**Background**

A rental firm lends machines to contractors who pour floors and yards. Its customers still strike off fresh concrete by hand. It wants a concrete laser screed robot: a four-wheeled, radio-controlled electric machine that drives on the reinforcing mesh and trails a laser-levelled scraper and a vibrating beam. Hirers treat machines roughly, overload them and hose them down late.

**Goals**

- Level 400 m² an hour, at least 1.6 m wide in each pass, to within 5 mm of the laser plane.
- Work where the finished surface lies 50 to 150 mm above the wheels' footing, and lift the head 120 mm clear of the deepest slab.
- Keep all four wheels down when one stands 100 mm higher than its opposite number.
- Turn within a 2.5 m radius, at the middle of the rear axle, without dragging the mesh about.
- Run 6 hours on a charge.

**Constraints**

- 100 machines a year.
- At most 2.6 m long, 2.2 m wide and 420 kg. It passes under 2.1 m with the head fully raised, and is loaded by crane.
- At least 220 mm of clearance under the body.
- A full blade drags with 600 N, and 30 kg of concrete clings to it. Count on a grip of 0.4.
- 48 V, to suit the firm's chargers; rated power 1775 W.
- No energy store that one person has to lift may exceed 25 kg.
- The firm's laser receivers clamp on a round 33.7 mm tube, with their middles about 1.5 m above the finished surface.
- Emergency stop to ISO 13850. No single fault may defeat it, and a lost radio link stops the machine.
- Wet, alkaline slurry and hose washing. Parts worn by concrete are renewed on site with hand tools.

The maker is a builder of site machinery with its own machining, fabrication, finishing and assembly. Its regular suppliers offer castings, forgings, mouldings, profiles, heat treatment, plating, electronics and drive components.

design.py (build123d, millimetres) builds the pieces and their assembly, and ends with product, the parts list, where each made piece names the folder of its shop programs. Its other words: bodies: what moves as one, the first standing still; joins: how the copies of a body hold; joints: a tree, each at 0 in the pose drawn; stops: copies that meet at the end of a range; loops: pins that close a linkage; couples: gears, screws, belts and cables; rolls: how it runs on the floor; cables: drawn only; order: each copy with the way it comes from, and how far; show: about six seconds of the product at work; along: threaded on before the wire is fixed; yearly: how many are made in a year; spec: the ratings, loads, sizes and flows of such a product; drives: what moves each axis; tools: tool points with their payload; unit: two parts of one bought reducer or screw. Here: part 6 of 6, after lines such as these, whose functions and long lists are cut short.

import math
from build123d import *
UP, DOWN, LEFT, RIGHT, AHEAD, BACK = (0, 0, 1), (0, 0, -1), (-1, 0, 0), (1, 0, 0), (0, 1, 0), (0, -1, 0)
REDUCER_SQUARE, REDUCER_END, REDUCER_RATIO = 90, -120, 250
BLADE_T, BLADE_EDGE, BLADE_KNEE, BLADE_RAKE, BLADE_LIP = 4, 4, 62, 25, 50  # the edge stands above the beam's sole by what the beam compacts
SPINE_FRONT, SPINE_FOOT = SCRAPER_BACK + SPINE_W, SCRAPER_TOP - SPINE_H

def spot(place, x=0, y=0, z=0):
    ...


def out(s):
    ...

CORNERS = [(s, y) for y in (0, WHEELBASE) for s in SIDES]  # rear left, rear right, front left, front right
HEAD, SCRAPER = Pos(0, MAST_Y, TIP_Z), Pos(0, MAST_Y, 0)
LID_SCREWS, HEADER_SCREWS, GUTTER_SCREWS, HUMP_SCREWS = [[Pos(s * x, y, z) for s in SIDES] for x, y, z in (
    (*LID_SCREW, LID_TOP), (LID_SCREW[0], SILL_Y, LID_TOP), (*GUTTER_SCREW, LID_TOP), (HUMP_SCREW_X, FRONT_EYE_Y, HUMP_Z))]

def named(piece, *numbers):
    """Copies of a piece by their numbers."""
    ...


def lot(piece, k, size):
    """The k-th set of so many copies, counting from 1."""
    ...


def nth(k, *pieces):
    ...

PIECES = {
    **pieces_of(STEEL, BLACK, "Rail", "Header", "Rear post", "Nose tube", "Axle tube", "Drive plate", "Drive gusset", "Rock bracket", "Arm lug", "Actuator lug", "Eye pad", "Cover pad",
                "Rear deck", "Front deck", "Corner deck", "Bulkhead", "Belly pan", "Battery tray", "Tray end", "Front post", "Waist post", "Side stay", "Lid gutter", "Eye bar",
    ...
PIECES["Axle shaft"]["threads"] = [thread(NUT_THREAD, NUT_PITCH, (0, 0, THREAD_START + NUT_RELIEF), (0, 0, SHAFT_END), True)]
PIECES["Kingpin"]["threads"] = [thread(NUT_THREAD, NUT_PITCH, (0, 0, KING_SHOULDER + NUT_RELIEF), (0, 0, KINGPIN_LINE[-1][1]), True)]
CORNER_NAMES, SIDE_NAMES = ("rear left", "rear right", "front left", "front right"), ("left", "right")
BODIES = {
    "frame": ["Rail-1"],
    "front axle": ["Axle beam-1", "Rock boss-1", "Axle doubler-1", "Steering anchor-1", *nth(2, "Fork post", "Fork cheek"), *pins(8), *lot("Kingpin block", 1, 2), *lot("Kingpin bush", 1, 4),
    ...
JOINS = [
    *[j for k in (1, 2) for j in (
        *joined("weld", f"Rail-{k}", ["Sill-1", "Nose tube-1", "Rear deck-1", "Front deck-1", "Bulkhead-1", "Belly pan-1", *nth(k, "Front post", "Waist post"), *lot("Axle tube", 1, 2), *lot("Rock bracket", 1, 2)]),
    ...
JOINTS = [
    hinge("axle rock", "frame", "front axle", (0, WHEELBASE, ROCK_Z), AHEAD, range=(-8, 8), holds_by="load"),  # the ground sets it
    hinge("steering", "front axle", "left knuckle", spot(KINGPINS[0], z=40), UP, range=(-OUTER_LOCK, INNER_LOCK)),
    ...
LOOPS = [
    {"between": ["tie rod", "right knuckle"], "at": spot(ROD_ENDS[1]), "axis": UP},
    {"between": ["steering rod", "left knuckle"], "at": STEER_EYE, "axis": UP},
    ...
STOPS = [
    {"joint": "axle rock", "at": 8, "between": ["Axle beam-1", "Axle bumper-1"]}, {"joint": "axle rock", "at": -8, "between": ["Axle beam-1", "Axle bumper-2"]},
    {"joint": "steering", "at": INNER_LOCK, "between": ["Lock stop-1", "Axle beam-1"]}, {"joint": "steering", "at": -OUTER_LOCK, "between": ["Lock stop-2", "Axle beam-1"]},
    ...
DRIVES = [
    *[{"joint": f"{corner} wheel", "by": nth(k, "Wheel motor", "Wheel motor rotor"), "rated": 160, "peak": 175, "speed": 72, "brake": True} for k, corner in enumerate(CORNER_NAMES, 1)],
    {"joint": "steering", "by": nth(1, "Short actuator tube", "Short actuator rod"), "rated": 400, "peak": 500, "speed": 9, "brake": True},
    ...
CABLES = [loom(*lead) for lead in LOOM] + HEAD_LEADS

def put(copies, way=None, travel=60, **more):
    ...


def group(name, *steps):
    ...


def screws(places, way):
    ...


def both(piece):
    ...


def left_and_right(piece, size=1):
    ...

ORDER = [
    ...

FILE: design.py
    # Wheels, receivers and covers
    *[step for k, (s, _) in enumerate(CORNERS, 1) for step in (put(nth(k, "Rim", "Tyre"), out(s)), put(lot("Wheel nut", k, 4), out(s)))],
    put(nth(1, "Receiver", "Receiver clamp"), UP), put("Receiver knob-1", AHEAD), put(nth(2, "Receiver", "Receiver clamp"), UP), put("Receiver knob-2", BACK),
    group("lid", put("Lid-1"), put(both("Lid seal"), DOWN)), put("@lid", UP, 150), screws(LID_SCREWS + HEADER_SCREWS, UP),
    group("front cover", put("Cover top-1"), *left_and_right("Cover cheek"), put(["Status lamp-1", "Antenna-1"], UP), put(named("Panel nut", 6, 7), DOWN), put(both("Cover seal"), DOWN)),
    put("@front cover", UP, 230), screws(GUTTER_SCREWS + HUMP_SCREWS, UP),
]

product = {
    "name": "Concrete laser screed robot",
    "yearly": 100,
    "pieces": PIECES, "bodies": BODIES, "joins": JOINS, "joints": JOINTS, "loops": LOOPS, "stops": STOPS, "drives": DRIVES, "cables": CABLES, "order": ORDER,
    "couples": [{"follows": f"{corner} motor", "drive": f"{corner} wheel", "ratio": REDUCER_RATIO, "between": nth(k, "Reducer input", "Reducer output"), "unit": True}
                for k, corner in enumerate(CORNER_NAMES, 1)],
    "rolls": {"along": AHEAD, "wheels": [[f"{corner} wheel", f"Tyre-{k}"] for k, corner in enumerate(CORNER_NAMES, 1)]},
    "tools": [{"on": "Blade-1", "at": spot(SCRAPER, 0, SPINE_FRONT, BLADE_KNEE), "payload_kg": 30}],  # concrete that clings to the blade: an estimate
    "show": [
        {"move": {"roll": 500, "vibrator": 3600}, "seconds": 1.5, "steady": True},
        {"move": {"left grade": 60, "right grade": 25, "vibrator": 5400}, "seconds": 0.8},
        {"move": {"left grade": 110, "right grade": 110}, "seconds": 0.8},
        {"move": {"lift": 24, "pitch": 24}, "seconds": 1.2},
        {"move": {"steering": 28}, "seconds": 0.7},
        {"move": {"steering": 0, "roll": 0}, "seconds": 1.2},
        {"move": {"lift": 0, "pitch": 0, "left grade": 0, "right grade": 0}, "seconds": 1.2},
    ],
    "spec": {"grams": 370000, "size": [2000, 2280, 1600], "volts": 48, "watts": 1775, "run_hours": 6,
             "loads": [{"on": "Blade-1", "newtons": 600, "way": BACK}]},  # the drag of a full blade: an estimate
}
